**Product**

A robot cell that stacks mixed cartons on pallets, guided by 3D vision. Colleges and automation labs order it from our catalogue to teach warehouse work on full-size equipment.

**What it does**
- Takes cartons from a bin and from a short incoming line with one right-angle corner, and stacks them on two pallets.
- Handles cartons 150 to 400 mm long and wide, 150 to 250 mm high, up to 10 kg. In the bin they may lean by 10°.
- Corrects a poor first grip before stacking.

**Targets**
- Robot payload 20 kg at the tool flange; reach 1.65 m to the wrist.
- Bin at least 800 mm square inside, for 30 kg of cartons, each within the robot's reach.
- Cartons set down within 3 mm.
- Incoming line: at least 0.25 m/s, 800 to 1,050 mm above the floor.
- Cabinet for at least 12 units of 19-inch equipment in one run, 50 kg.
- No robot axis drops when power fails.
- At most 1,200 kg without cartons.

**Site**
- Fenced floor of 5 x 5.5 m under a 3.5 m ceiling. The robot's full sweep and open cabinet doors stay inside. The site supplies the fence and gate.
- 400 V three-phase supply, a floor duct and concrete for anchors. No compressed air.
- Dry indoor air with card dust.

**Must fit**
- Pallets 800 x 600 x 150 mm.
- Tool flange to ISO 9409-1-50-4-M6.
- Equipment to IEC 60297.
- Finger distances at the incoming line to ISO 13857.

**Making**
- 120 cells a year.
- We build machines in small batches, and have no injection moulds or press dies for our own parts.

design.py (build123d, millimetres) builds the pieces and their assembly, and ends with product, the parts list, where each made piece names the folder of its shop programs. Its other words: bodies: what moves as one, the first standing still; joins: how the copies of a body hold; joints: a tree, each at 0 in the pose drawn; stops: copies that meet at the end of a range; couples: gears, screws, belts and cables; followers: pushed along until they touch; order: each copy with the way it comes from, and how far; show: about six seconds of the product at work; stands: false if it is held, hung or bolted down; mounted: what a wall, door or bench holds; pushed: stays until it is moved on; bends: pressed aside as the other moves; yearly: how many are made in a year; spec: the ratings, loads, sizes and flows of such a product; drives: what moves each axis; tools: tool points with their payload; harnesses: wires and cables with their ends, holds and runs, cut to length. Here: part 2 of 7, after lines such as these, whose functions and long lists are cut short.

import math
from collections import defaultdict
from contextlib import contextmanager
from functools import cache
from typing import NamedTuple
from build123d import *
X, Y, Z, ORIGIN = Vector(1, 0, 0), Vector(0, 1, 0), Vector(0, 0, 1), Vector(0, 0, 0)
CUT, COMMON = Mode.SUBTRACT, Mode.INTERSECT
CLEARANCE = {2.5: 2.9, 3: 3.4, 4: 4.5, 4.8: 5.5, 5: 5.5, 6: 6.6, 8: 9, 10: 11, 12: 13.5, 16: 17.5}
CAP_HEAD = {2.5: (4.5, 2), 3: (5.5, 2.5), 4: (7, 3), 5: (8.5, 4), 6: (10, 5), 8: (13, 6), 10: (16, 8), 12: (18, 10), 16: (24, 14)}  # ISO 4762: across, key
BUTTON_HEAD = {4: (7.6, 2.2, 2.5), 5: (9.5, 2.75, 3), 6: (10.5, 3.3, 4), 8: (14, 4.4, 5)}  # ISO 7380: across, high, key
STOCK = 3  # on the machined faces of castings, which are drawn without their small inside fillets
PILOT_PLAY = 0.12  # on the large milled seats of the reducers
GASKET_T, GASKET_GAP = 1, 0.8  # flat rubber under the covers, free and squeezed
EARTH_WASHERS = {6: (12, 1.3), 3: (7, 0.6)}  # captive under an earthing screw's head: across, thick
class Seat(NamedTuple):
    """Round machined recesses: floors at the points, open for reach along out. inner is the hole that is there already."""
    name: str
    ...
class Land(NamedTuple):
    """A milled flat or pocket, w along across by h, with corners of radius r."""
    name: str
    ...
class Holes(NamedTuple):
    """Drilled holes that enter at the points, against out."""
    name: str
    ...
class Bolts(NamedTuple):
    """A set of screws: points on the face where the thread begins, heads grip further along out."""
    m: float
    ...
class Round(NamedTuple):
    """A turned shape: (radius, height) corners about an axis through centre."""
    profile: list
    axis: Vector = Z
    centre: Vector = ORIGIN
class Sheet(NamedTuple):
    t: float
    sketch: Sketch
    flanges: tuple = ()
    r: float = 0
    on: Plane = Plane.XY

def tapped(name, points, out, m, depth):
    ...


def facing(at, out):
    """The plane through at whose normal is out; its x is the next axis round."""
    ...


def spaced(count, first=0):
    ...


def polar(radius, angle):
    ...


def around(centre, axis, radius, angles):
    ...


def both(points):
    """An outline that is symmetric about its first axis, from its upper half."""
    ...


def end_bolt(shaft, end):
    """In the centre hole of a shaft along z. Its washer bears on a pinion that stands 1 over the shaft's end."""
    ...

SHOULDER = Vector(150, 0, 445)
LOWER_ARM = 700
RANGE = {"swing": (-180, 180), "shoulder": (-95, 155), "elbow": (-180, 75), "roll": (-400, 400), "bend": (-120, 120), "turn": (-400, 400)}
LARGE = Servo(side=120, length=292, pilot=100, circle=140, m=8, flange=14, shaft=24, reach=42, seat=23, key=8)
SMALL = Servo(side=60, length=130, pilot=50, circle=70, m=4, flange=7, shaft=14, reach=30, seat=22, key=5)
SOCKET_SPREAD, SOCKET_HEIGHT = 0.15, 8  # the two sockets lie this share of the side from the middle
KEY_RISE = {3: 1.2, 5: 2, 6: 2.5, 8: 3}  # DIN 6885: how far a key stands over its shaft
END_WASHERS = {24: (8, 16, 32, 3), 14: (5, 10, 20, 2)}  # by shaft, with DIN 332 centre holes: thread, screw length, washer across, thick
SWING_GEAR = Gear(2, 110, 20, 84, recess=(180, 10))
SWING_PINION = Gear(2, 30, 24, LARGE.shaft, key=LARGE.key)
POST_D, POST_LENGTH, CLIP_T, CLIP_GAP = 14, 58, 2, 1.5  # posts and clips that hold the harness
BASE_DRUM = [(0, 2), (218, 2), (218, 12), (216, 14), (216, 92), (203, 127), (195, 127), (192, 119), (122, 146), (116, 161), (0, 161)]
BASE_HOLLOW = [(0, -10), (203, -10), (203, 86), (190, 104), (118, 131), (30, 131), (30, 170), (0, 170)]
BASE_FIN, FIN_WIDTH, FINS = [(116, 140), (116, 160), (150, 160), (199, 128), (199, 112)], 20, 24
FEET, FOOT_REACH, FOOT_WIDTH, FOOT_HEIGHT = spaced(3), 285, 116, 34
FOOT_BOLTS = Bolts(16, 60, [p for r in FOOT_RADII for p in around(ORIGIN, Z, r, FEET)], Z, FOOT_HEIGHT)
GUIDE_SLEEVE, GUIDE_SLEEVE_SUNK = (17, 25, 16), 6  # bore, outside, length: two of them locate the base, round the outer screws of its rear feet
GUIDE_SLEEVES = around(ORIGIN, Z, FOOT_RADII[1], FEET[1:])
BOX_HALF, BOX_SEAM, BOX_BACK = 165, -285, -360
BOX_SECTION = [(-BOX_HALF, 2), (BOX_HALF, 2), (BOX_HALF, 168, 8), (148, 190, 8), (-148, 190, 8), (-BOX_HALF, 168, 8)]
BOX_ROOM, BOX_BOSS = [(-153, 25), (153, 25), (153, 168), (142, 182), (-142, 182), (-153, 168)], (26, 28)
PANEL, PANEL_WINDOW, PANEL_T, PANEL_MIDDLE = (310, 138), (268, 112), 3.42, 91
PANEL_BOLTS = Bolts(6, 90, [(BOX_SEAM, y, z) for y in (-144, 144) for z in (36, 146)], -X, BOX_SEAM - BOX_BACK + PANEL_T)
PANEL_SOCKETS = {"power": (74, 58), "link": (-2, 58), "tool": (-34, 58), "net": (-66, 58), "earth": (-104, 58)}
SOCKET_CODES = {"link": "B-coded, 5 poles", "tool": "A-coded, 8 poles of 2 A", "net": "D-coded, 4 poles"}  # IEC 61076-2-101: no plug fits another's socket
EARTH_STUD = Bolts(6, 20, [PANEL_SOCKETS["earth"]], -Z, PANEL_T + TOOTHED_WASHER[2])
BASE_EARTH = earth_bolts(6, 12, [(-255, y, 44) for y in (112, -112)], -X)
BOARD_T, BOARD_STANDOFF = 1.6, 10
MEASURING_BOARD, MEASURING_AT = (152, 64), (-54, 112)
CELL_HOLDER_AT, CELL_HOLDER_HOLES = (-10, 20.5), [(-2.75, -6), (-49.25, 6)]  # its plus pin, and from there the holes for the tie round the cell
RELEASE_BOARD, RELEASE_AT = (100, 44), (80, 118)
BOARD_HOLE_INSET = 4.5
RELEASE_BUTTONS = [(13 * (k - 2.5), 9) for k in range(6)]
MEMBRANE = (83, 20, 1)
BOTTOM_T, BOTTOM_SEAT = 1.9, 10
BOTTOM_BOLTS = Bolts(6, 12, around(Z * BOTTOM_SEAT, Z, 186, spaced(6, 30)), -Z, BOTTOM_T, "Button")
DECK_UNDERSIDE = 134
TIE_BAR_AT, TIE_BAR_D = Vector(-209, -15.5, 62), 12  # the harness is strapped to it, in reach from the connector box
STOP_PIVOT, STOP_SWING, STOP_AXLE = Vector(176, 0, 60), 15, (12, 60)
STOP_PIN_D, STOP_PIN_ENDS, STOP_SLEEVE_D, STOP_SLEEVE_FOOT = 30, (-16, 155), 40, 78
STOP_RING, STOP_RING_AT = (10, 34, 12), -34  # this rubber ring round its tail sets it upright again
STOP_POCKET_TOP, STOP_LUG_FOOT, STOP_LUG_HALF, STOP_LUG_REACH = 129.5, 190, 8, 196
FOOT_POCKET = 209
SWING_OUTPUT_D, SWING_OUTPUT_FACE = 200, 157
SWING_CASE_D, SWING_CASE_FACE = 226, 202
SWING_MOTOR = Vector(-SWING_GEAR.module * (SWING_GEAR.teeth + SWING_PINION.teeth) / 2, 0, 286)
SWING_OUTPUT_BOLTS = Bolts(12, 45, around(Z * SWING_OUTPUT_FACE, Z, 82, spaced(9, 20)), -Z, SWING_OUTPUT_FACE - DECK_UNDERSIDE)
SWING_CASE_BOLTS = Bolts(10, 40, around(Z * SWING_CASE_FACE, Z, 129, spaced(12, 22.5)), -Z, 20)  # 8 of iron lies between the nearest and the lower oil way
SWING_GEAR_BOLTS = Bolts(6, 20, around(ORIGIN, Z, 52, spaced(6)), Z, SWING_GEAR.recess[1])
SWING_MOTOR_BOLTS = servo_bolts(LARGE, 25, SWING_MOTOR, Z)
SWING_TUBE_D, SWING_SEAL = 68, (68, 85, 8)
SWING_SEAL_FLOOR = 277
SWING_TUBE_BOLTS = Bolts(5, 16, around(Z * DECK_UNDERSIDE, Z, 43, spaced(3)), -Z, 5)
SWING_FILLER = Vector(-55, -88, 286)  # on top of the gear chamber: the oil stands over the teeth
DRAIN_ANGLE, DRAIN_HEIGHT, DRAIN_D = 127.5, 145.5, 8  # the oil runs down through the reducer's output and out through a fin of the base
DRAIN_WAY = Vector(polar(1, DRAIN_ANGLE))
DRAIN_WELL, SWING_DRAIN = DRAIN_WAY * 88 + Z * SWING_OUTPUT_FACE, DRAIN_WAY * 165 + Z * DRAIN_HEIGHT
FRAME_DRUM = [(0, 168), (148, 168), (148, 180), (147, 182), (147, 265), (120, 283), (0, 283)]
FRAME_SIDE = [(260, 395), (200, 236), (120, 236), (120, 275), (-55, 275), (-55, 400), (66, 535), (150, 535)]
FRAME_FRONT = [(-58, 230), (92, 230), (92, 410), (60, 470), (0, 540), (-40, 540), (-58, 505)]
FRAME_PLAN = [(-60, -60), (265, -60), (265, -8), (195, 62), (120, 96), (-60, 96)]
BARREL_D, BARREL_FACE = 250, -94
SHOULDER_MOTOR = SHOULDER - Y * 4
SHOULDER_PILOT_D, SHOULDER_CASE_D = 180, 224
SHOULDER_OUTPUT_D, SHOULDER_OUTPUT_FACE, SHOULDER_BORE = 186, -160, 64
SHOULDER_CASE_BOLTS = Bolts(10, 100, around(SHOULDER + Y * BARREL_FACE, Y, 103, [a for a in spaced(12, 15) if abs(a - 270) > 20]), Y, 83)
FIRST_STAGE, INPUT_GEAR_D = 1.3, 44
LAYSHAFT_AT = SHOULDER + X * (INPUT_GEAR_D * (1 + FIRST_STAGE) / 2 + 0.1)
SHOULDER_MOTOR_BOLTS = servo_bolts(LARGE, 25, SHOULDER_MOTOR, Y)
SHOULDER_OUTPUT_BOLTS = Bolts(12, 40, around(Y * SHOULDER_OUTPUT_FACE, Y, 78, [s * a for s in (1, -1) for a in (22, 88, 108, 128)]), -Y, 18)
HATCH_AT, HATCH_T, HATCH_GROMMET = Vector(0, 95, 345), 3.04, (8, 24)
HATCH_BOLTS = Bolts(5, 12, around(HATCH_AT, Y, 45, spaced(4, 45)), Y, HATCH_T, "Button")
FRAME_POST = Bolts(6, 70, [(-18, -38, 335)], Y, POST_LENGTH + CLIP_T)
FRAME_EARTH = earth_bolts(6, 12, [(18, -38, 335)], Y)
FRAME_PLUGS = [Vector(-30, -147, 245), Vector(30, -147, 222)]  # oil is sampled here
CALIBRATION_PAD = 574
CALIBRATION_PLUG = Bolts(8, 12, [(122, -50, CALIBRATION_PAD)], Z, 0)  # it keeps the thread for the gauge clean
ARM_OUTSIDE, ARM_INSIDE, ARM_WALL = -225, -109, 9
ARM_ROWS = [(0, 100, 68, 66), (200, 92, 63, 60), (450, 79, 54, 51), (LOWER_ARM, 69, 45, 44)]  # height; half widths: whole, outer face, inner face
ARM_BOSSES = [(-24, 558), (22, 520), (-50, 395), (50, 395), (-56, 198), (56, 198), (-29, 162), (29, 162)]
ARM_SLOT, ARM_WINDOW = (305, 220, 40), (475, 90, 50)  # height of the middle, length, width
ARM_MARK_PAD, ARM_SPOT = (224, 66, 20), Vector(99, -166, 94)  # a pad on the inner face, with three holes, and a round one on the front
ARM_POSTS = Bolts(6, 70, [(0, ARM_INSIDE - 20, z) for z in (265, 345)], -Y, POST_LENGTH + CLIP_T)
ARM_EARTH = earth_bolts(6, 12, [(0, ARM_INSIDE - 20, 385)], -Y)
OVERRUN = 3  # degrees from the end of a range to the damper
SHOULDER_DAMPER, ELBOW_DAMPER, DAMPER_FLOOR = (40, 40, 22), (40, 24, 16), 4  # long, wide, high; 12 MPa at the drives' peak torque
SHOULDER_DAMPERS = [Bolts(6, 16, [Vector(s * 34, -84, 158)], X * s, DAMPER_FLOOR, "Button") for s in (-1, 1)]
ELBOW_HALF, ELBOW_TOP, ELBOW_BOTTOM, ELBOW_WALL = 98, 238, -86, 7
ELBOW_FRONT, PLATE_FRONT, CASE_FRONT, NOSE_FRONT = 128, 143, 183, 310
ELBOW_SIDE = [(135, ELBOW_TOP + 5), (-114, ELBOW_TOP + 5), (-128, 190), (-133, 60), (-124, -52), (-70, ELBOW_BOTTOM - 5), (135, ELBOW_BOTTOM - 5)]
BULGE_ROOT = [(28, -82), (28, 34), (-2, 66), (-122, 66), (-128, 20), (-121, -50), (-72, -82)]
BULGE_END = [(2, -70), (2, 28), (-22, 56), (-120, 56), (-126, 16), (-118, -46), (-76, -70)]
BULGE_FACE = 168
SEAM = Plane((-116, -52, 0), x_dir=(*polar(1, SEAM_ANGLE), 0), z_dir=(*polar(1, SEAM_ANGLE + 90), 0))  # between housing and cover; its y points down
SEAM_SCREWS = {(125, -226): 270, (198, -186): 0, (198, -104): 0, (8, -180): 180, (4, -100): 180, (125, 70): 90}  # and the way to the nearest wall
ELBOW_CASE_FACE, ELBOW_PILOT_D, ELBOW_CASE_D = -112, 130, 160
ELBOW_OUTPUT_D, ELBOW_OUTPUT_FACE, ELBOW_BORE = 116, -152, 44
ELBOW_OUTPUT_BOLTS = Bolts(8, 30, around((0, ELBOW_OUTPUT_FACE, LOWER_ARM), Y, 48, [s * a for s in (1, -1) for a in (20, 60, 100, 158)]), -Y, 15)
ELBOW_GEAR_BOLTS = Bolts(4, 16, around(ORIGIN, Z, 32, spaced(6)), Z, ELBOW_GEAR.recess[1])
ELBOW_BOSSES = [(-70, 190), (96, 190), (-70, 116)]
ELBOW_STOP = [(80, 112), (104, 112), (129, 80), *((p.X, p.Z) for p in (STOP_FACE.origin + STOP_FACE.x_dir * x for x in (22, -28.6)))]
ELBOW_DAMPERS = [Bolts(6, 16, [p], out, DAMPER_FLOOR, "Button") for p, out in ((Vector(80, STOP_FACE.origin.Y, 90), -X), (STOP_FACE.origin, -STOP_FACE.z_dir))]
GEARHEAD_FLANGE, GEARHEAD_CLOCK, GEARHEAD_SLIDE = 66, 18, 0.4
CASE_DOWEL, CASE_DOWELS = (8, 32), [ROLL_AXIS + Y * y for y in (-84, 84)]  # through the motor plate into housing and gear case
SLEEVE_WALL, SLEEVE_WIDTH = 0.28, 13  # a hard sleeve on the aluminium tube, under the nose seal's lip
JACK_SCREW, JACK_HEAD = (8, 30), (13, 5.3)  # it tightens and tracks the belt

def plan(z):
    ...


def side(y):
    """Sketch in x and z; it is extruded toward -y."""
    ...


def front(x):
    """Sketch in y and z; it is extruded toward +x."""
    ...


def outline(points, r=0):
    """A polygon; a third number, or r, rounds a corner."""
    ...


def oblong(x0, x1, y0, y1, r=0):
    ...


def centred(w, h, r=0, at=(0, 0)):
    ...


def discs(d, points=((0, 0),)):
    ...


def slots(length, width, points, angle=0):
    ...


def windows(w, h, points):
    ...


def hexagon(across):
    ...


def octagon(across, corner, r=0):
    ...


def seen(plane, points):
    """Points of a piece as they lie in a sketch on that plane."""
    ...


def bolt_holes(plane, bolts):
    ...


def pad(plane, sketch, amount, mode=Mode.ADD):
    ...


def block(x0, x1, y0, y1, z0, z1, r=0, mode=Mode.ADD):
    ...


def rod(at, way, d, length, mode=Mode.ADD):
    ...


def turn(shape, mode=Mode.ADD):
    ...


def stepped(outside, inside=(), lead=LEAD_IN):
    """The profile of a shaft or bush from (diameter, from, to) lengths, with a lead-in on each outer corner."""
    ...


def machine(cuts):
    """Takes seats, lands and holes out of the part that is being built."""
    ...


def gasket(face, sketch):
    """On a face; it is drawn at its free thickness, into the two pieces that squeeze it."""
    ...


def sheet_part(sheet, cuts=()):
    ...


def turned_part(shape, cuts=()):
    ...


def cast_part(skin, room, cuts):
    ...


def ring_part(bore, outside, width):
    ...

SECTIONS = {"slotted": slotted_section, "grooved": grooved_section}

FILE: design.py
def bar_part(bar):
    w, h, t = bar.w, bar.h, bar.wall
    if bar.kind in SECTIONS:
        edge, voids = SECTIONS[bar.kind](w, h)
        section = outline(edge) - [outline(void) for void in voids]
    elif bar.kind == "box":
        section = centred(w, h, 2 * t) - centred(w - 2 * t, h - 2 * t, t)
    elif bar.kind == "tube":
        section = discs(w) - discs(w - 2 * t)
    elif bar.kind == "angle":
        section = outline([(0, 0), (w, 0), (w, t), (t, t), (t, h), (0, h)])
    else:
        section = discs(w) if bar.kind == "round" else centred(w, h)
    with BuildPart() as part:
        pad(Plane.XY, section, bar.length)
        machine(bar.holes)
    return part.part


def gear_blank(gear):
    outside = [(gear.module * (gear.teeth + 2), 0, gear.width)]
    if gear.hub:
        outside.insert(0, (gear.hub[0], -gear.hub[1], 0))
    inside = [(gear.bore, 0, gear.recess[1]), (gear.recess[0], gear.recess[1], gear.width)] if gear.recess else [(gear.bore, outside[0][1], gear.width)]
    for lengths, d in zip((outside, inside), gear.cup):
        lengths.append((d, gear.width, gear.width + gear.cup[2]))
    return Round(stepped(outside, inside))


def keyway_top(gear):
    return gear.bore / 2 + KEY_RISE[gear.key] + 0.3


def gear_part(gear, cuts=()):
    """A spur gear of 20 degrees, with a tooth on +x."""
    pitch = gear.module * gear.teeth / 2
    base, root, beyond = pitch * math.cos(math.radians(20)), pitch - 1.25 * gear.module, pitch + 1.1 * gear.module

    def half_tooth(r):
        involute = [math.tan(a) - a for a in (math.radians(20), math.acos(min(base / r, 1)))]
        return math.degrees((math.pi * gear.module / 2 - gear.backlash) / (2 * pitch) + involute[0] - involute[1])

    def flank(middle, hand, *radii):
        return [polar(r, middle + hand * half_tooth(r)) for r in radii]

    edges = []
    for a in spaced(gear.teeth):
        edges += [Edge.make_three_point_arc(*flank(a, hand, max(base, root), pitch, beyond)) for hand in (-1, 1)]
        edges += [Edge.make_line(*flank(a, hand, root, base)) for hand in (-1, 1) if base > root]
        edges += [Edge.make_line(*flank(a, -1, beyond), *flank(a, 1, beyond)), Edge.make_line(*flank(a, 1, root), *flank(a + 360 / gear.teeth, -1, root))]
    with BuildPart() as part:
        turn(gear_blank(gear))
        pad(plan(-2 * gear.width), Face(Wire.combine(edges, 1e-6)[0]), 4 * gear.width, COMMON)
        if gear.key:
            block(0, keyway_top(gear), -gear.key / 2, gear.key / 2, 0, gear.width + 1, mode=CUT)
        machine(cuts)
    return part.part


def key_on(shaft, key, z0, z1, mode=Mode.ADD):
    """A parallel key on +x of a shaft along z, or the way for it in a hub."""
    block(0, shaft / 2 + KEY_RISE[key] + (0.3 if mode == CUT else 0), -key / 2, key / 2, z0, z1, mode=mode)


# ================================================================ standard parts
def make_screw(head, m, length):
    with BuildPart() as part:
        if head != "Button":
            (d, key), high = CAP_HEAD[m], m
            top = [(d / 2, 0.9 * high), (0.45 * d, high)]
        else:
            d, high, key = BUTTON_HEAD[m]
            top = [(d / 2, 0.15 * high), (0.45 * d, 0.4 * high), (0.25 * d, high)]
        turn(Round([(0, -length), (m / 2 - 0.4, -length), (m / 2, 0.4 - length), (m / 2, 0), (d / 2, 0), *top, (0, high)]))
        pad(plan(high), hexagon(key), -0.55 * high, CUT)
    return part.part


def make_set_screw(m, length, dog=()):
    """dog: the diameter and length of a dog point."""
    with BuildPart() as part:
        turn(Round(stepped([(dog[0], -length, dog[1] - length), (m, dog[1] - length, 0)] if dog else [(m, -length, 0)])))
        pad(Plane.XY, hexagon(m / 2), -0.6 * m, CUT)
    return part.part


def make_jack_screw(m, length):
    with BuildPart() as part:
        turn(Round(stepped([(m, -length, 1)])))
        pad(Plane.XY, hexagon(JACK_HEAD[0]), JACK_HEAD[1])
    return part.part


def make_tapping_screw(d, length):
    with BuildPart() as part:
        turn(Round([(0, -length), (0.5, -length), (d / 2, 0.8 * d - length), (d / 2, 0), (0.95 * d, 0), (0.95 * d, 0.48 * d), (0.63 * d, 0.83 * d), (0, 0.83 * d)]))
        pad(plan(0.4 * d), centred(d, 1) + centred(1, d), d, CUT)
    return part.part


def make_o_ring(bore, cord):
    with BuildPart() as part:
        Torus((bore + cord) / 2, cord / 2)
    return part.part


def make_end_washer(shaft):
    m, _, across, thick = END_WASHERS[shaft]
    return ring_part(CLEARANCE[m], across, thick)


def make_seal_sleeve(shaft):
    return ring_part(shaft - 0.04, shaft + 2 * SLEEVE_WALL, SLEEVE_WIDTH)


def make_inner_ring(bore, outside, width):
    land = bore + 0.32 * (outside - bore)
    return turned_part(Round(stepped([(land, 0, 0.3 * width), (land - 1, 0.3 * width, 0.7 * width), (land, 0.7 * width, width)], [(bore, 0, width)], 0)))


def make_outer_ring(bore, outside, width):
    # With the shields, and the row of balls as one band in the inner ring's groove
    inner, race, a, b = bore + 0.32 * (outside - bore) + 0.1, outside - 0.32 * (outside - bore), 0.3 * width + 0.04, 0.7 * width - 0.04
    return turned_part(Round(stepped([(outside, 0, width)], [(race, 0, 0.3), (inner, 0.3, a), (inner - 1, a, b), (inner, b, width - 0.3), (race, width - 0.3, width)], 0)))


def make_lip_seal(bore, outside, width):
    # Drawn as fitted, without the garter spring that presses its lip on
    r, rim_r = bore / 2, outside / 2
    return turned_part(Round([(r + 2, 0), (rim_r, 0), (rim_r, width), (rim_r - 2, width), (rim_r - 2, 2), (r + 3.5, 2), (r + 2.5, width - 1), (r, width - 1), (r, width - 2.5)]))


def make_grommet(bore, hole, wall):
    return turned_part(Round(stepped([(hole + 3, -2, 0), (hole, 0, wall), (hole + 6, wall, wall + 3)], [(bore, -2, wall + 3)])))


def make_oil_plug():
    with BuildPart() as part:
        turn(Round(stepped([(12, -10, 0), (19, 0, 4)])))
        pad(plan(4), hexagon(6), -6, CUT)
    return part.part


def make_grease_nipple():
    with BuildPart() as part:
        turn(Round(stepped([(8, -5.5, 1), (4.8, 1, 7), (6.5, 7, 10)])))
        pad(Plane.XY, hexagon(9), 3)
    return part.part


def make_dowel(d, length):
    return turned_part(Round(stepped([(d, 0, length)])))


def make_key(width, high, length):
    with BuildPart() as part:
        pad(Plane.XY, slots(length, width, [(0, 0)]), high)
    return part.part


def make_damper(long, wide, high):
    with BuildPart() as part:
        pad(Plane.XY, centred(long, wide, 3) - discs(CLEARANCE[6]), high)
        rod(Z * DAMPER_FLOOR, Z, 12, high, CUT)
    return part.part


def damper_face(bolts, size, swung, depth):
    """From the side: the corners of a pad that meets a damper's whole face when its link is swung there."""
    middle, along = bolts.points[0] + bolts.out * size[2], bolts.out.cross(Y) * (size[0] / 2 + 2)
    corners = (middle - along, middle + along, middle + along + bolts.out * depth, middle - along + bolts.out * depth)
    return outline(seen(side(0), [(swung * Pos(p)).position for p in corners]))


def stop_angles(name):
    return RANGE[name][0] - OVERRUN, RANGE[name][1] + OVERRUN


CLIP_POST = Round(stepped([(POST_D, 0, POST_LENGTH)], [(6.6, 0, POST_LENGTH)], 0))


def make_clip_post():
    return turned_part(CLIP_POST)


def clip_eye(bundle):
    return Vector((POST_D + bundle) / 2 + CLIP_T + CLIP_GAP, 0, -bundle / 2)


def make_cable_clip(bundle):
    """Its foot lies on z = 0, and the harness runs along y."""
    with BuildPart() as part:
        block(-7, clip_eye(bundle).X, -7, 7, 0, CLIP_T)
        rod(clip_eye(bundle) - Y * 7.5, Y, bundle + 2 * CLIP_T + 1, 15)
        rod(clip_eye(bundle) - Y * 7.5, Y, bundle, 15, CUT)
        rod(ORIGIN, Z, 6.6, CLIP_T, CUT)
    return part.part


# ================================================================ servo motors: the flange on z = 0, the shaft along +z
STATOR_SPAN, BEARING_SPANS, BRAKE_SPAN, COVER_SEAM, RESOLVER_SPAN = (0.58, 0.1), ((0.07, 0.02), (0.66, 0.61)), (0.82, 0.7), 0.86, (0.94, 0.86)  # shares of the length


def span(servo, shares):
    return [-round(share * servo.length) for share in shares]


def servo_sockets(servo):
    """Mouth and direction of the power socket and the resolver socket."""
    if servo is SMALL:
        return [(Vector(s * SOCKET_SPREAD * servo.side, 0, -servo.length - SOCKET_HEIGHT), -Z) for s in (1, -1)]
    return [(Vector(s * SOCKET_SPREAD * servo.side, servo.side / 2 + SOCKET_HEIGHT, -servo.length / 2), Y) for s in (1, -1)]


def add_sockets(servo):
    for mouth, out in servo_sockets(servo):
        pad(facing(mouth, -out), discs(22) if servo is LARGE else centred(16, 12, 1), SOCKET_HEIGHT + 1)


def make_servo_case(servo):
    s, (seam,) = servo.side, span(servo, [COVER_SEAM])
    corners = [polar(servo.circle / 2, a) for a in spaced(4, 45)]
    with BuildPart() as part:
        pad(plan(seam), octagon(s, 0.17 * s, 0.04 * s), -seam - servo.flange)
        pad(plan(seam), discs(CAP_HEAD[servo.m][0] + 3, corners), -seam, CUT)
        for share in (0.88, 0.93):
            pad(plan(round(share * seam)), centred(2 * s, 2 * s) - octagon(s - 3, 0.17 * s), 2, CUT)
        pad(plan(-servo.flange), octagon(s, 0.055 * s) - discs(CLEARANCE[servo.m], corners), servo.flange)
        turn(Round(stepped([(servo.pilot - 0.04, -1, 3)])))
        (z0, z1), (z2, z3) = span(servo, BEARING_SPANS[1]), span(servo, BEARING_SPANS[0])
        turn(Round(stepped([(0.3 * s, seam, seam + 3), (0.7 * s, seam + 3, z0), (0.5 * s, z0, z1), (0.8 * s, z1, z2), (0.5 * s, z2, z3), (servo.shaft + 4, z3, 3)], lead=0)), CUT)
        if servo is not SMALL:
            add_sockets(servo)
    return part.part


def make_servo_cover(servo):
    s, (seam,) = servo.side, span(servo, [COVER_SEAM])
    with BuildPart() as part:
        pad(plan(-servo.length), octagon(s, 0.17 * s, 0.04 * s), servo.length + seam)
        chamfer(part.edges().group_by(Axis.Z)[0], 0.02 * s)
        pad(plan(-servo.length), discs(CAP_HEAD[servo.m][0] + 3, [polar(servo.circle / 2, a) for a in spaced(4, 45)]), servo.length, CUT)
        rod(Z * seam, -Z, 0.8 * s, servo.length + seam - 3, CUT)
        if servo is SMALL:
            add_sockets(servo)
        if servo is LARGE:
            pad(side(s / 2 + 1), centred(56, 24, 3, (0, (seam - servo.length) / 2)), 2)
    return part.part


def make_servo_stator(servo):
    s, (z0, z1) = servo.side, span(servo, STATOR_SPAN)
    head = 0.15 * s
    return turned_part(Round(stepped([(0.72 * s, z0, z0 + head), (0.8 * s, z0 + head, z1 - head), (0.72 * s, z1 - head, z1)], [(0.45 * s + 1, z0, z1)], 0)))


def make_servo_bearing(servo):
    z0, z1 = span(servo, BEARING_SPANS[0])
    return ring_part(servo.shaft + 3.06, servo.side / 2, z1 - z0)


def make_servo_brake(servo):
    s, (z0, z1) = servo.side, span(servo, BRAKE_SPAN)
    return turned_part(Round(stepped([(0.7 * s, z0, z1)], [(0.35 * s, z0, z1 - 7.2), (0.6 * s + 1, z1 - 7.2, z1 - 2.8), (0.35 * s, z1 - 2.8, z1)], 0)))


def make_servo_resolver(servo):
    return turned_part(Round(stepped([(0.55 * servo.side, *span(servo, RESOLVER_SPAN))], [(0.3 * servo.side + 1, *span(servo, RESOLVER_SPAN))], 0)))


def make_servo_rotor(servo):
    """Shaft and key with the magnets, the brake's disc and the resolver's rotor."""
    s, journal, shoulder = servo.side, servo.shaft + 3, servo.reach - servo.seat
    (r0, r1), (_, disc), (m0, m1) = span(servo, RESOLVER_SPAN), span(servo, BRAKE_SPAN), span(servo, STATOR_SPAN)
    with BuildPart() as part:
        turn(Round(stepped([(0.3 * s, r0, r1 - 1), (0.2 * s, r1 - 1, disc - 7), (0.6 * s, disc - 7, disc - 3), (journal, disc - 3, m0 + 0.15 * s),
                            (0.45 * s, m0 + 0.15 * s, m1 - 0.15 * s), (journal, m1 - 0.15 * s, shoulder), (servo.shaft + 0.01, shoulder, servo.reach)], lead=0)))
        key_on(servo.shaft, servo.key, shoulder + 2, servo.reach - 2)
        machine([end_bolt(servo.shaft, servo.reach).tapped("centre hole")])
    return part.part


# ================================================================ base
@cache
def base_skin():
    with BuildPart() as part:
        turn(Round(BASE_DRUM))
        for angle in spaced(FINS, 7.5):
            pad(Plane(Rot(0, 0, angle) * side(FIN_WIDTH / 2).location), outline(BASE_FIN), FIN_WIDTH)
        with BuildPart():
            pad(front(BOX_SEAM - STOCK), outline(BOX_SECTION), 170)
            pad(side(200), outline([(-300, 2), (-125, 2), (-125, 84), (-158, 96, 10), (-204, 196), (-300, 196)]), 400, COMMON)
        for angle in FEET:
            foot, half = Rot(0, 0, angle), FOOT_WIDTH / 2
            with BuildPart():
                pad(Plane(foot * side(half).location), outline([(190, -STOCK), (FOOT_REACH, -STOCK), (FOOT_REACH, FOOT_HEIGHT + 2), (268, FOOT_HEIGHT + 2), (206, 129, 6), (190, 129)]), FOOT_WIDTH)
                rod(Z * -STOCK, Z, 2 * FOOT_REACH - 1, 140, COMMON)
            pad(Plane(foot * Pos(0, 0, FOOT_HEIGHT + 2)), oblong(FOOT_POCKET, 320, 14 - half, half - 14, 12), 110, CUT)
        pad(plan(STOP_POCKET_TOP), centred(46, 88, 4, (STOP_PIVOT.X - 2, 0)), -16)
        block(-272, -226, 56, 132, 186, 192, 3)  # for the rating plate
        rod(SWING_DRAIN + DRAIN_WAY * STOCK, -DRAIN_WAY, 24, 54)
        rod(SWING_DRAIN + DRAIN_WAY * STOCK, DRAIN_WAY, 30, 40, CUT)
    return part.part


def stop_pocket():
    """From the front, about the pin's pivot."""
    slope = math.radians(STOP_SWING)
    flank = [(STOP_PIN_D / 2 / math.cos(slope) + z * math.tan(slope), z) for z in (17, 75)]
    right = [(STOP_RING[1] / 2, STOP_RING_AT), (STOP_RING[1] / 2, STOP_RING_AT + STOP_RING[2]), (flank[0][0], STOP_RING_AT + STOP_RING[2] + 2), *flank]
    return outline(right + [(-y, z) for y, z in reversed(right)])


@cache
def base_room():
    with BuildPart() as part:
        turn(Round(BASE_HOLLOW))
        for angle in FEET:
            pad(Plane(Rot(0, 0, angle) * Pos(0, 0, -STOCK)), oblong(196, 220, -60, 60), 130, CUT)
        pad(front(BOX_SEAM - 10), oblong(-133, 133, 24, 166, 14), 70)
        with BuildPart():
            pad(front(BOX_SEAM + 22), oblong(-153, 153, 14, 168, 14), 110)
            pad(side(160), outline([(-270, 0), (-165, 0), (-165, 85), (-205, 175), (-270, 175)]), 320, COMMON)
            pad(Plane.XY, discs(432) + oblong(-172, 0, -160, 160), 180, CUT)
        pad(front(-230), oblong(-80, 80, 24, 100, 14), 70)
        pad(plan(BOTTOM_SEAT - STOCK), discs(38, around(ORIGIN, Z, 194, spaced(6, 30))), 30, CUT)
        pad(plan(12), discs(TIE_BAR_D + 2, [TIE_BAR_AT + X * x for x in (-14, 14)]), TIE_BAR_AT.Z, CUT)
        pad(front(TIE_BAR_AT.X - 14), discs(TIE_BAR_D, [(TIE_BAR_AT.Y, z) for z in (20, TIE_BAR_AT.Z)]), 28, CUT)
        for earth in BASE_EARTH.points:
            pad(front(earth.X - STOCK), slots(60, 20, [(earth.Y, earth.Z - 20)], 90), 22, CUT)
        pad(front(STOP_PIVOT.X - 30), outline([(-27, 16), (27, 16), (31, 76), (47, 135), (-47, 135), (-31, 76)], 4), 56, CUT)
        pad(front(STOP_PIVOT.X - STOP_RING[1] / 2), Pos(0, STOP_PIVOT.Z) * stop_pocket(), STOP_RING[1])
        pad(plan(STOP_POCKET_TOP), centred(STOP_SLEEVE_D + 4, 100, 4, (STOP_PIVOT.X, 0)), 40)
    return part.part


BASE_CUTS = [
    *[Land("foot", p, -Z, p.normalized(), 130, 150) for p in around(ORIGIN, Z, 238, FEET)],
    Seat("bottom plate seat", [Z * BOTTOM_SEAT], -Z, 410, BOTTOM_SEAT + 1, inner=340),
    Seat("deck underside", [Z * DECK_UNDERSIDE], -Z, 196, STOCK + 1, inner=56),
    BOTTOM_BOLTS.tapped("bottom plate"), SWING_TUBE_BOLTS.tapped("cable tube"),
    Seat("guide sleeves", [p + Z * 11 for p in GUIDE_SLEEVES], -Z, GUIDE_SLEEVE[1] + 0.03, 12, mouth=11),
    SWING_OUTPUT_BOLTS.clear("reducer screws"),
    Seat("reducer seat", [Z * SWING_OUTPUT_FACE], Z, SWING_OUTPUT_D + PILOT_PLAY, 5, inner=56, mouth=4),
    Seat("cable tube bore", [Z * (DECK_UNDERSIDE - 1)], Z, SWING_TUBE_D + 0.1, 25, inner=56),
    FOOT_BOLTS.seats("foot screw seats", 3),
    Holes("foot screws", FOOT_BOLTS.points, -Z, CLEARANCE[FOOT_BOLTS.m], FOOT_HEIGHT + STOCK),
    Holes("stop axle", [(FOOT_POCKET, 0, STOP_PIVOT.Z)], X, STOP_AXLE[0] - 0.02, STOP_AXLE[1] + 5, ream=True),
    Holes("drain well", [DRAIN_WELL], Z, DRAIN_D, SWING_OUTPUT_FACE - DRAIN_HEIGHT),
    Land("cover face", Vector(BOX_SEAM, 0, 96), -X, Y, 360, 220), PANEL_BOLTS.tapped("cover"),
    Seat("earth face", BASE_EARTH.points, -X, 32, STOCK + 1), BASE_EARTH.tapped("earth")]
DRAIN_CUTS = [Seat("drain plug seat", [SWING_DRAIN], DRAIN_WAY, 26, STOCK + 1), Holes("drain", [SWING_DRAIN], DRAIN_WAY, 10.3, 80, 12, 14)]


def make_base():
    return cast_part(base_skin(), base_room(), BASE_CUTS + DRAIN_CUTS)


STOP_PIN = Round(stepped([(STOP_RING[0], STOP_RING_AT + 2, STOP_PIN_ENDS[0]), (STOP_PIN_D, *STOP_PIN_ENDS)], lead=1))
STOP_PIN_CUTS = [Holes("axle", [X * STOP_PIN_D / 2], X, STOP_AXLE[0] + 0.2, STOP_PIN_D + 1)]


def make_stop_pin():
    return turned_part(STOP_PIN, STOP_PIN_CUTS)


def make_guide_sleeve():
    bore, outside, length = GUIDE_SLEEVE
    return turned_part(Round(stepped([(outside, 0, length)], [(bore, 0, length)], 1)))


@cache
def connector_cover_skin():
    with BuildPart() as part:
        pad(front(-402), outline([(-BOX_HALF, 163), (BOX_HALF, 163), *BOX_SECTION[2:]]), 402 + BOX_SEAM)
        rod((130, 0, 150), Z, 1060, 50, COMMON)
        pad(front(BOX_BACK + GASKET_GAP - STOCK), oblong(-160, 160, 18, 166, 8), BOX_SEAM - BOX_BACK)
        pad(front(BOX_SEAM - 8), outline(BOX_SECTION), 8 - GASKET_GAP + STOCK)
    return part.part


@cache
def connector_cover_room():
    with BuildPart() as part:
        pad(front(BOX_BACK + 8), outline(BOX_ROOM, 5), 90)
        pad(front(BOX_BACK), windows(*BOX_BOSS, seen(front(0), PANEL_BOLTS.points)), 100, CUT)
        pad(front(BOX_BACK - 12), centred(*PANEL_WINDOW, 6, (0, PANEL_MIDDLE)), 110)
    return part.part


CONNECTOR_COVER_CUTS = [Land("joint face", Vector(BOX_SEAM - GASKET_GAP, 0, 96), X, Y, 360, 220, 5),
                        Land("panel face", Vector(BOX_BACK + GASKET_GAP, 0, 80), -X, Y, 380, 164, 5), PANEL_BOLTS.clear("screws", under=PANEL_T + GASKET_GAP)]


def make_connector_cover():
    return cast_part(connector_cover_skin(), connector_cover_room(), CONNECTOR_COVER_CUTS)


def box_gasket():
    face = front(BOX_SEAM - GASKET_GAP)
    return gasket(face, outline(BOX_SECTION) - (outline(BOX_ROOM, 5) - windows(*BOX_BOSS, seen(face, PANEL_BOLTS.points))) - bolt_holes(face, PANEL_BOLTS))


def panel_gasket():
    face = front(BOX_BACK)
    return gasket(face, centred(*PANEL, 6, (0, PANEL_MIDDLE)) - centred(*PANEL_WINDOW, 6, (0, PANEL_MIDDLE)) - bolt_holes(face, PANEL_BOLTS))


def button_membrane():
    """It is stuck over the holes of the brake release buttons, which end 0.4 under it and are pressed through it."""
    return Sheet(MEMBRANE[2], centred(*MEMBRANE[:2], 4, (RELEASE_AT[0], RELEASE_AT[1] + RELEASE_BUTTONS[0][1])), on=front(BOX_BACK - PANEL_T - MEMBRANE[2]))


def make_box_gasket():
    return sheet_part(box_gasket())


def make_panel_gasket():
    return sheet_part(panel_gasket())


def make_button_membrane():
    return sheet_part(button_membrane())


def board_holes(size, at=(0, 0)):
    return [(at[0] + sx * (size[0] / 2 - BOARD_HOLE_INSET), at[1] + sy * (size[1] / 2 - BOARD_HOLE_INSET)) for sx in (-1, 1) for sy in (-1, 1)]


BOARD_POSTS = board_holes(MEASURING_BOARD, MEASURING_AT) + board_holes(RELEASE_BOARD, RELEASE_AT)
POWER_SOCKET_BOLTS = Bolts(4, 10, [(x, y, 0) for x in (-51.5, 51.5) for y in (-16, 16)], -Z, PANEL_T, "Button")  # size 16B housing


def connector_panel():
    face = front(BOX_BACK - PANEL_T)
    power, holes = PANEL_SOCKETS["power"], {**dict.fromkeys(SOCKET_CODES, 16.2), "earth": CLEARANCE[EARTH_STUD.m]}
    sketch = centred(*PANEL, 6, (0, PANEL_MIDDLE)) - bolt_holes(face, PANEL_BOLTS) - discs(3.4, BOARD_POSTS) - centred(86, 36, 3, power)
    sketch -= discs(4.5, [(power[0] + x, power[1] + y) for x, y, _ in POWER_SOCKET_BOLTS.points])
    sketch -= discs(8, [(RELEASE_AT[0] + x, RELEASE_AT[1] + y) for x, y in RELEASE_BUTTONS])
    return Sheet(PANEL_T, sketch - [discs(d, [PANEL_SOCKETS[name]]) for name, d in holes.items()], on=face)


def make_connector_panel():
    return sheet_part(connector_panel())


def make_board(size, holes=()):
    with BuildPart() as part:
        pad(Plane.XY, centred(*size) - [discs(3.2, board_holes(size)), *holes], BOARD_T)
    return part.part


def make_measuring_board():
    return make_board(MEASURING_BOARD, [Pos(*CELL_HOLDER_AT) * discs(2.6, CELL_HOLDER_HOLES)])


def make_brake_release_board():
    return make_board(RELEASE_BOARD)


def make_board_spacer():
    return make_nut(3, 5.5, BOARD_STANDOFF)


def make_power_socket():
    with BuildPart() as part:
        pad(Plane.XY, centred(113, 43, 4) - discs(4, POWER_SOCKET_BOLTS.points), 9)
        pad(Plane.XY, centred(93, 43, 4), 28)
        pad(plan(14), centred(86, 36, 3), 14, CUT)
        pad(plan(-10), centred(84, 34, 3), 10)
    return part.part


def make_signal_socket():
    """With an M16 x 1.5 shank."""
    return turned_part(Round(stepped([(16, -12, 0), (21, 0, 4), (12, 4, 15)], [(0, -12, 5), (9, 5, 15)])))


def make_nut(m, across, high):
    with BuildPart() as part:
        pad(Plane.XY, hexagon(across) - discs(m), high)
    return part.part


def make_earth_screw(bolts):
    screw, (across, thick) = make_screw("Cap", bolts.m, bolts.length), EARTH_WASHERS[bolts.m]
    with BuildPart() as part:
        add(screw)
        rod(ORIGIN, -Z, across, thick)
    return part.part


def make_toothed_washer(bore, outside, thick):
    with BuildPart() as part:
        pad(Plane.XY, discs(outside) - discs(bore), thick)
        with PolarLocations(outside / 2, 12):
            Box(outside / 5.5, outside / 14, 4 * thick, mode=CUT)
    return part.part


def bottom_plate():
    return Sheet(BOTTOM_T, discs(406) - bolt_holes(Plane.XY, BOTTOM_BOLTS), on=plan(BOTTOM_SEAT - BOTTOM_T))


def make_bottom_plate():
    return sheet_part(bottom_plate())


# ================================================================ axis 1
def make_swing_reducer_case():
    top = SWING_CASE_FACE + 28
    return turned_part(Round(stepped([(222, 166, SWING_CASE_FACE - 20), (280, SWING_CASE_FACE - 20, SWING_CASE_FACE), (SWING_CASE_D - 0.04, SWING_CASE_FACE, top + 4)],
                                     [(SWING_OUTPUT_D + 0.1, 166, top + 0.1), (116.1, top + 0.1, top + 4)])), [SWING_CASE_BOLTS.clear("case")])


def make_swing_reducer_output():
    top = SWING_CASE_FACE + 28
    return turned_part(Round(stepped([(SWING_OUTPUT_D - 0.04, SWING_OUTPUT_FACE, top)], [(73, SWING_OUTPUT_FACE, 214), (124.1, 214, top)])),
                       [SWING_OUTPUT_BOLTS.tapped("output"), Holes("oil passage", [DRAIN_WELL], -Z, DRAIN_D, top - SWING_OUTPUT_FACE)])


def make_reducer_input(gear, bolts, collar, neck, bore):
    """The hollow hub that carries a centre gear."""
    return turned_part(Round(stepped([collar, (neck, collar[2], 0), (gear.bore - 0.03, 0, gear.recess[1] - 1)], [(bore, collar[1], gear.recess[1] - 1)])), [bolts.tapped("gear")])


SWING_GEAR_CUTS, ELBOW_GEAR_CUTS = [SWING_GEAR_BOLTS.clear("hub screws")], [ELBOW_GEAR_BOLTS.clear("hub screws")]


def make_swing_gear():
    return gear_part(SWING_GEAR, SWING_GEAR_CUTS)


def make_swing_pinion():
    return gear_part(SWING_PINION)


SWING_CABLE_TUBE = Round(stepped([(100, DECK_UNDERSIDE - 5, DECK_UNDERSIDE), (SWING_TUBE_D, DECK_UNDERSIDE, 282)], [(60, DECK_UNDERSIDE - 5, 282)], 1))
SWING_CABLE_TUBE_CUTS = [SWING_TUBE_BOLTS.clear("flange screws")]


def make_swing_cable_tube():
    return turned_part(SWING_CABLE_TUBE, SWING_CABLE_TUBE_CUTS)


# ================================================================ swing frame and axis 2
def on_frame_drum(angle, z):
    return Plane(Rot(0, 0, angle) * Pos(0, 0, z) * front(150).location)


@cache
def swing_frame_skin():
    with BuildPart() as part:
        pad(side(100), outline(FRAME_SIDE), 170)
        pad(front(-70), outline(FRAME_FRONT), 350, COMMON)
        pad(plan(220), outline(FRAME_PLAN), 330, COMMON)
        fillet(part.edges(), 5)
        rod(SHOULDER, Y, 228, 110, CUT)
        turn(Round([(0, BARREL_FACE - STOCK), (BARREL_D / 2 - 2, BARREL_FACE - STOCK), (BARREL_D / 2, -30), (BARREL_D / 2 - 2, 1, 5), (0, 1)], Y, SHOULDER))
        turn(Round(FRAME_DRUM))
        pad(plan(254), centred(128, 128, 12, tuple(SWING_MOTOR)), SWING_MOTOR.Z + STOCK - 254)
        turn(Round([(0, -66), (44, -66, 8), (50, -30), (0, -30)], Z, SWING_MOTOR))
        flank = [(STOP_LUG_HALF + z * math.tan(math.radians(STOP_SWING)), STOP_LUG_FOOT + z) for z in (0, 50)]
        pad(front(-STOP_LUG_REACH), outline(flank + [(-y, z) for y, z in reversed(flank)], 2), 52)  # this lug meets the stop pin
        lifting_eye = outline([(-14, 430), (-10, 566, 34), (120, 566), (120, 430)]) - outline([(8, 480), (10, 548), (72, 548)], 12)
        pad(side(-2), lifting_eye, 18)
        block(112, 172, -80, -8, 555, CALIBRATION_PAD + STOCK, 6)
        pad(side(-50), outline([(-14, 340), (-14, 360), (24, 366), (60, 396), (140, 340), (140, 278), (40, 278)], 6), 40)
        for bolts, angle in zip(SHOULDER_DAMPERS, stop_angles("shoulder")):  # the shoulder's dampers meet these ears
            pad(side(-50), damper_face(bolts, SHOULDER_DAMPER, Pos(SHOULDER) * Rot(0, angle, 0), 32 if angle < 0 else 50), 55)
        rod(SWING_FILLER + Z * STOCK, -Z, 28, 16)
        pad(plan(226), outline([(130, -52), (204, -44), (204, 44), (130, 52)], 8), 12)
        rod(HATCH_AT + Y * STOCK, -Y, 106, 20)
        for plug in FRAME_PLUGS:
            rod(plug - Y * STOCK, Y, 28, 20)
        pad(on_frame_drum(62, 221), slots(80, 26, [(0, 0)]), -12)
        pad(on_frame_drum(62, 221), discs(8, [(-24, 0), (24, 0)]), 2)
        pad(on_frame_drum(-113, 252), centred(30, 20, 4), -10)
        pad(on_frame_drum(-61, 217), slots(20, 9, [(0, 0)]), -7, CUT)
        corner, edge = Vector(*FRAME_PLAN[3], 0), Vector(FRAME_PLAN[4]) - Vector(FRAME_PLAN[3])
        pad(Plane(corner, x_dir=edge, z_dir=edge.cross(Z)), outline([(8, 322), (18, 250), (72, 322)], 6), -4, CUT)
    return part.part

@cache
def swing_frame_room():
    with BuildPart() as part:
        pad(side(80), outline([(-44, 295), (110, 295), (110, 490), (48, 490), (-44, 395)], 8), 127)
        pad(front(-50), outline([(-47, 280), (80, 280), (80, 405), (50, 462), (20, 496), (-47, 496)]), 170, COMMON)
        with BuildPart():
            pad(side(78), outline([(100, 293), (130, 293), (146, 250), (190, 250), (230, 352), (100, 352)], 6), 124)
            pad(plan(240), outline([(95, -48), (240, -48), (240, 0), (189, 51), (118, 84), (95, 84)]), 120, COMMON)
        rod(SHOULDER - Y * 60, Y, 248, 150, CUT)
        pad(plan(SHOULDER.Z - 40), outline([(5, 0), (5, -46), (44, -46), (52, -82), (90, -82), (90, -26), (56, -26), (36, -14), (20, -14)]), 72)
        rod(SHOULDER - Y * (23 + STOCK), -Y, SHOULDER_PILOT_D - 2 * STOCK, 85)
        turn(Round([(0, 158), (138, 158), (138, SWING_CASE_FACE - STOCK), (110, SWING_CASE_FACE - STOCK), (110, 212), (116, 218), (116, 269), (36, 269), (36, 300), (0, 300)]))
        rod(SWING_MOTOR + Z * 5, -Z, 64, 48)
        rod(HATCH_AT + Y * 12, -Y, 72, 40)
        for boss in FRAME_POST.points + FRAME_EARTH.points:
            rod(Vector(boss) + Y * STOCK, -Y, 22, 20, CUT)
    return part.part


SWING_FRAME_CUTS = [
    Seat("reducer flange seat", [Z * SWING_CASE_FACE], -Z, 283, 35, inner=216),
    Seat("reducer pilot", [Z * 219], -Z, SWING_CASE_D + PILOT_PLAY, 18, inner=216, mouth=17),
    Seat("seal seat", [Z * SWING_SEAL_FLOOR], -Z, SWING_SEAL[1], 9, inner=68, mouth=8), SWING_CASE_BOLTS.tapped("reducer 1"),
    Land("calibration pad", Vector(142, -44, CALIBRATION_PAD), Z, X, 90, 100), CALIBRATION_PLUG.tapped("gauge"), Land("motor 1 face", SWING_MOTOR, Z, X, 136, 136, r=10),
    Seat("filler seat", [SWING_FILLER], Z, 30, STOCK + 1), Holes("filler", [SWING_FILLER], Z, 10.3, 19, 12, 14),
    Seat("motor 1 pilot", [SWING_MOTOR - Z * 4], Z, LARGE.pilot, 5, mouth=4),
    Seat("pinion room", [SWING_MOTOR - Z * 47], Z, 72, 44), Seat("end screw room", [SWING_MOTOR - Z * 52], Z, 36, 6), SWING_MOTOR_BOLTS.tapped("motor 1"),
    Seat("reducer 2 face", [SHOULDER + Y * BARREL_FACE], -Y, BARREL_D + 4, STOCK + 1, inner=170),
    Seat("reducer 2 pilot", [SHOULDER - Y * 23], -Y, SHOULDER_PILOT_D + PILOT_PLAY, 72, mouth=71),
    Seat("plug seats", FRAME_PLUGS, -Y, 30, STOCK + 1), Holes("oil ways", FRAME_PLUGS, -Y, 10.3, 42, 12, 14),
    Seat("motor 2 face", [SHOULDER_MOTOR], Y, 170, 6),
    Seat("motor 2 pilot", [SHOULDER - Y * 24], Y, LARGE.pilot, 21, mouth=20),
    SHOULDER_CASE_BOLTS.seats("reducer 2 screw seats", 13), Holes("reducer 2", SHOULDER_CASE_BOLTS.points, -Y, 11, SHOULDER_CASE_BOLTS.grip + 1), SHOULDER_MOTOR_BOLTS.tapped("motor 2", through=19),
    Seat("hatch face", [HATCH_AT], Y, 110, STOCK + 1, inner=68), HATCH_BOLTS.tapped("hatch"),
    Seat("clip post and earth seats", FRAME_POST.points + FRAME_EARTH.points, Y, 24, STOCK + 1), FRAME_POST.tapped("clip post"), FRAME_EARTH.tapped("earth")]


def make_swing_frame():
    return cast_part(swing_frame_skin(), swing_frame_room(), SWING_FRAME_CUTS)


def frame_hatch():
    """One half of it: the two close round the cables from the sides when these are plugged, and the split grommet is pushed in after them."""
    face = facing(HATCH_AT, Y)
    return Sheet(HATCH_T, (discs(106) & oblong(-60, 60, 0.1, 60)) - bolt_holes(face, HATCH_BOLTS) - discs(HATCH_GROMMET[1]), on=face)


def make_frame_hatch():
    return sheet_part(frame_hatch())


def layshaft(play=0):
    return Round(stepped([(20 + play, -99 - play, -46 - play), (INPUT_GEAR_D * FIRST_STAGE + play, -46 - play, -30 + play)], lead=0), Y, LAYSHAFT_AT)


def make_shoulder_reducer_layshaft():
    return turned_part(layshaft()._replace(centre=ORIGIN))


def make_shoulder_reducer_case():
    """With the sealed first stage, and the port through which the cables reach the hollow axis."""
    with BuildPart() as part:
        turn(Round(stepped([(SHOULDER_CASE_D, -154, BARREL_FACE), (SHOULDER_PILOT_D - 0.04, BARREL_FACE, -80), (176, -80, -26)],
                           [(SHOULDER_OUTPUT_D + 0.1, -154, -99), (SHOULDER_BORE, -99, -52), (INPUT_GEAR_D + 0.1, -52, -26)]), Y, SHOULDER))
        rod(SHOULDER - Y * 48, -Y, 50, 4)
        turn(layshaft(0.1), CUT)
        pad(plan(SHOULDER.Z - 32), outline([(50, -26), (84, -26), (122, -52), (150, -52), (150, -92), (50, -92)]), 60, CUT)
        machine([SHOULDER_CASE_BOLTS.tapped("case")])
    return part.part


def make_shoulder_reducer_output():
    return turned_part(Round(stepped([(SHOULDER_OUTPUT_D - 0.04, SHOULDER_OUTPUT_FACE, -99.1)], [(SHOULDER_BORE, SHOULDER_OUTPUT_FACE, -99.1)]), Y), [SHOULDER_OUTPUT_BOLTS.tapped("output")])


def make_input_sleeve(servo, d):
    """The keyed hub in a gearbox that takes a motor's shaft."""
    with BuildPart() as part:
        turn(Round(stepped([(d, servo.reach - servo.seat, servo.reach + 1)], [(servo.shaft + 0.04, servo.reach - servo.seat, servo.reach + 1)])))
        key_on(servo.shaft, servo.key, 0, servo.reach + 1, CUT)
    return part.part


# ================================================================ lower arm
def arm_section(z, half, outer, inner, wall=0):
    y0, y1, slant = ARM_OUTSIDE + wall, ARM_INSIDE - wall, 0.4 * wall
    right = [(outer - slant, y0), (half - wall, ARM_OUTSIDE + 24 + slant), (half - wall, ARM_INSIDE - 30 - slant), (inner - slant, y1)]
    return plan(z) * outline(right + [(-x, y) for x, y in reversed(right)], 8)


def arm_slopes(wall=0):
    """The lower arm from the front: its outer face falls toward both hubs."""
    return outline([(-60, -110), (-183 + wall, -110), (ARM_OUTSIDE - 2 + wall, 47), (ARM_OUTSIDE - 2 + wall, 650), (-174 + wall, 780), (-60, 780)])


@cache
def lower_arm_skin():
    elbow = Z * LOWER_ARM
    with BuildPart() as part:
        loft([arm_section(*row) for row in ARM_ROWS])
        for centre, (_, half, outer, _) in ((ORIGIN, ARM_ROWS[0]), (elbow, ARM_ROWS[-1])):
            turn(Round([(0, ARM_OUTSIDE + 1), (outer - 1, ARM_OUTSIDE + 1), (half + 1.5, ARM_OUTSIDE + 28, 6), (half + 1.5, -140), (0, -140)], Y, centre))
        pad(front(-110), arm_slopes(), 220, COMMON)
        x, y, z = SHOULDER_DAMPERS[1].points[0]
        long, wide, _ = SHOULDER_DAMPER
        pad(side(y + wide / 2 + STOCK), outline([(s * u, z + v) for s in (1, -1) for u, v in [(x, -long / 2), (x, long / 2 + 2), (x - 12, long)][::s]], 2), wide + 10 + STOCK)
        pad(side(SHOULDER_OUTPUT_FACE + 103), discs(SHOULDER_CASE_D + 10) + centred(240, 160), 100, CUT)
        pad(side(ELBOW_OUTPUT_FACE + 103), Pos(0, LOWER_ARM) * (discs(ELBOW_CASE_D + 12) + centred(180, 124)), 100, CUT)
        pad(side(-169), discs(120, [(0, LOWER_ARM)]) - slots(200, 70, [(0, LOWER_ARM - 65)], 90) - oblong(-70, 70, 600, LOWER_ARM - 22), 60, CUT)
        for bolts, angle in zip(ELBOW_DAMPERS, stop_angles("elbow")):  # the elbow's dampers meet these pads
            inner, swung = bolts.points[0].Y + ELBOW_DAMPER[1] / 2, Pos(elbow) * Rot(0, angle, 0)
            pad(side(inner), damper_face(bolts, ELBOW_DAMPER, swung, -12), ELBOW_DAMPER[1] + 2, CUT)
            pad(side(inner), damper_face(bolts, ELBOW_DAMPER, swung, 22) - discs(ELBOW_CASE_D + 12, [(0, LOWER_ARM)]), ELBOW_DAMPER[1])
        for x, z in ARM_BOSSES:
            turn(Round([(0, -10), (11, -10, 2), (14, 8), (0, 8)], Y, Vector(x, ARM_OUTSIDE, z)))
        pad(front(70), oblong(-200, -142, 250, 316, 4), 24)
        rod(ARM_SPOT, -X, 24, 12)
        pad(side(ARM_INSIDE + 3), centred(*ARM_MARK_PAD[1:], 4, (0, ARM_MARK_PAD[0])), 6)
    return part.part


@cache
def lower_arm_room():
    elbow = Z * LOWER_ARM
    with BuildPart() as part:
        loft([arm_section(*row, ARM_WALL) for row in ARM_ROWS])
        block(-110, 110, -230, -100, 128, 604, mode=COMMON)
        pad(plan(578), windows(30, 30, [(x, -126) for x in (-63, 63)]), 30, CUT)
        pad(side(-179), slots(190, 86, [(0, 55)], 90), 36)
        pad(side(-168), slots(140, 54, [(0, LOWER_ARM - 43)], 90), 47)
        pad(front(-110), arm_slopes(ARM_WALL - 1), 220, COMMON)
        rod(Y * -185, Y, SHOULDER_BORE, 40)
        rod(elbow - Y * 175, Y, ELBOW_BORE, 40)
        pad(side(-205), slots(*ARM_SLOT[1:], [(0, ARM_SLOT[0])], 90) + slots(94, 28, [(0, 72)]) + slots(66, 22, [(0, LOWER_ARM - 44.5)]), 30)
        pad(side(-100), slots(*ARM_WINDOW[1:], [(0, ARM_WINDOW[0])], 90), 30)
        for boss in ARM_POSTS.points + ARM_EARTH.points:
            rod(Vector(boss) - Y * STOCK, Y, 18, 20, CUT)
    return part.part


LOWER_ARM_CUTS = [
    Land("damper lug", Vector(0, SHOULDER_DAMPERS[0].points[0].Y + SHOULDER_DAMPER[1] / 2, 169), Y, X, 110, 90),
    Seat("shoulder seat", [Y * SHOULDER_OUTPUT_FACE], Y, SHOULDER_OUTPUT_D + PILOT_PLAY, 4, inner=60, mouth=3),
    Seat("elbow seat", [Vector(0, ELBOW_OUTPUT_FACE, LOWER_ARM)], Y, ELBOW_OUTPUT_D + PILOT_PLAY, 4, inner=40, mouth=3),
    SHOULDER_OUTPUT_BOLTS.seats("shoulder screw seats", 42, 22), SHOULDER_OUTPUT_BOLTS.clear("shoulder screws"),
    ELBOW_OUTPUT_BOLTS.seats("elbow screw seats", 4), ELBOW_OUTPUT_BOLTS.clear("elbow screws"),
    tapped("equipment bosses", [(x, ARM_OUTSIDE - 10, z) for x, z in ARM_BOSSES], -Y, 8, 11), Holes("locating holes", [(x, ARM_OUTSIDE, 458) for x in (-20, 20)], -Y, 6, 4),
    Seat("clip post and earth seats", ARM_POSTS.points + ARM_EARTH.points, -Y, 19, STOCK + 1), ARM_POSTS.tapped("clip posts"), ARM_EARTH.tapped("earth"),
    Holes("pad holes", [(x, ARM_INSIDE + 3, ARM_MARK_PAD[0]) for x in (-20, 0, 20)], Y, 6, 4), tapped("calibration pad", [(94, y, 290) for y in (-188, -171, -154)], X, 6, 7),
    *[bolts.tapped("damper") for bolts in SHOULDER_DAMPERS]]


def make_lower_arm():
    return cast_part(lower_arm_skin(), lower_arm_room(), LOWER_ARM_CUTS)


# ================================================================ elbow
def elbow_section(wall=0, bottom=ELBOW_BOTTOM):
    half, top, low = ELBOW_HALF - wall, ELBOW_TOP - wall, bottom + wall
    right = [(half - 14, low), (half, low + 14), (half, top - 33), (half - 14, top)]
    return outline(right + [(-y, z) for y, z in reversed(right)], 7)


def inset(points, wall, r):
    with BuildSketch() as sketch:
        add(outline(points))
        if wall:
            offset(amount=-wall, kind=Kind.INTERSECTION)
        fillet(sketch.vertices(), r)
    return sketch.sketch


@cache
def elbow_body(wall=0):
    """Housing and cover as one, or with wall the room in them."""
    with BuildPart() as part:
        pad(front(-140), elbow_section(wall), 140 + (ELBOW_FRONT - 24 if wall else ELBOW_FRONT + STOCK))
        pad(side(110), inset(ELBOW_SIDE, wall, 3), 220, COMMON)
        pad(plan(-100), inset(both([(160, 110), (-106, 110), (-140, 66)]), wall, 3), 360, COMMON)
        with BuildPart() as bulge:
            loft([side(60) * inset(BULGE_ROOT, wall, 12), side(BULGE_FACE - wall) * inset(BULGE_END, wall, 12)])
            fillet(bulge.edges().group_by(Axis.Y)[-1], 5)
    return part.part


def gearhead_flange(play=0):
    return Rot(0, 0, GEARHEAD_CLOCK + 45) * octagon(GEARHEAD_FLANGE + play, 7)


def case_dowel_holes(x, out, d=CASE_DOWEL[0] + 0.02, depth=11):
    return Holes("dowels", [p + X * x for p in CASE_DOWELS], out, d, depth, ream=True)


def seam_lugs(width):
    """From each of the cover's screws out through the nearest wall."""
    return Sketch() + [slots(width + 50, width, [Vector(p) + polar(25, angle)], angle) for p, angle in SEAM_SCREWS.items()]


@cache
def elbow_housing_skin():
    with BuildPart() as part:
        add(elbow_body())
        split(bisect_by=SEAM.offset(STOCK), keep=Keep.BOTTOM)
        rod(Y * -80, -Y, ELBOW_CASE_D + 4, -80 - ELBOW_CASE_FACE + STOCK)
        pad(side(-90), outline(ELBOW_STOP, 2), 39)
        pad(side(-90), discs(24, ELBOW_BOSSES), 13)
    return part.part
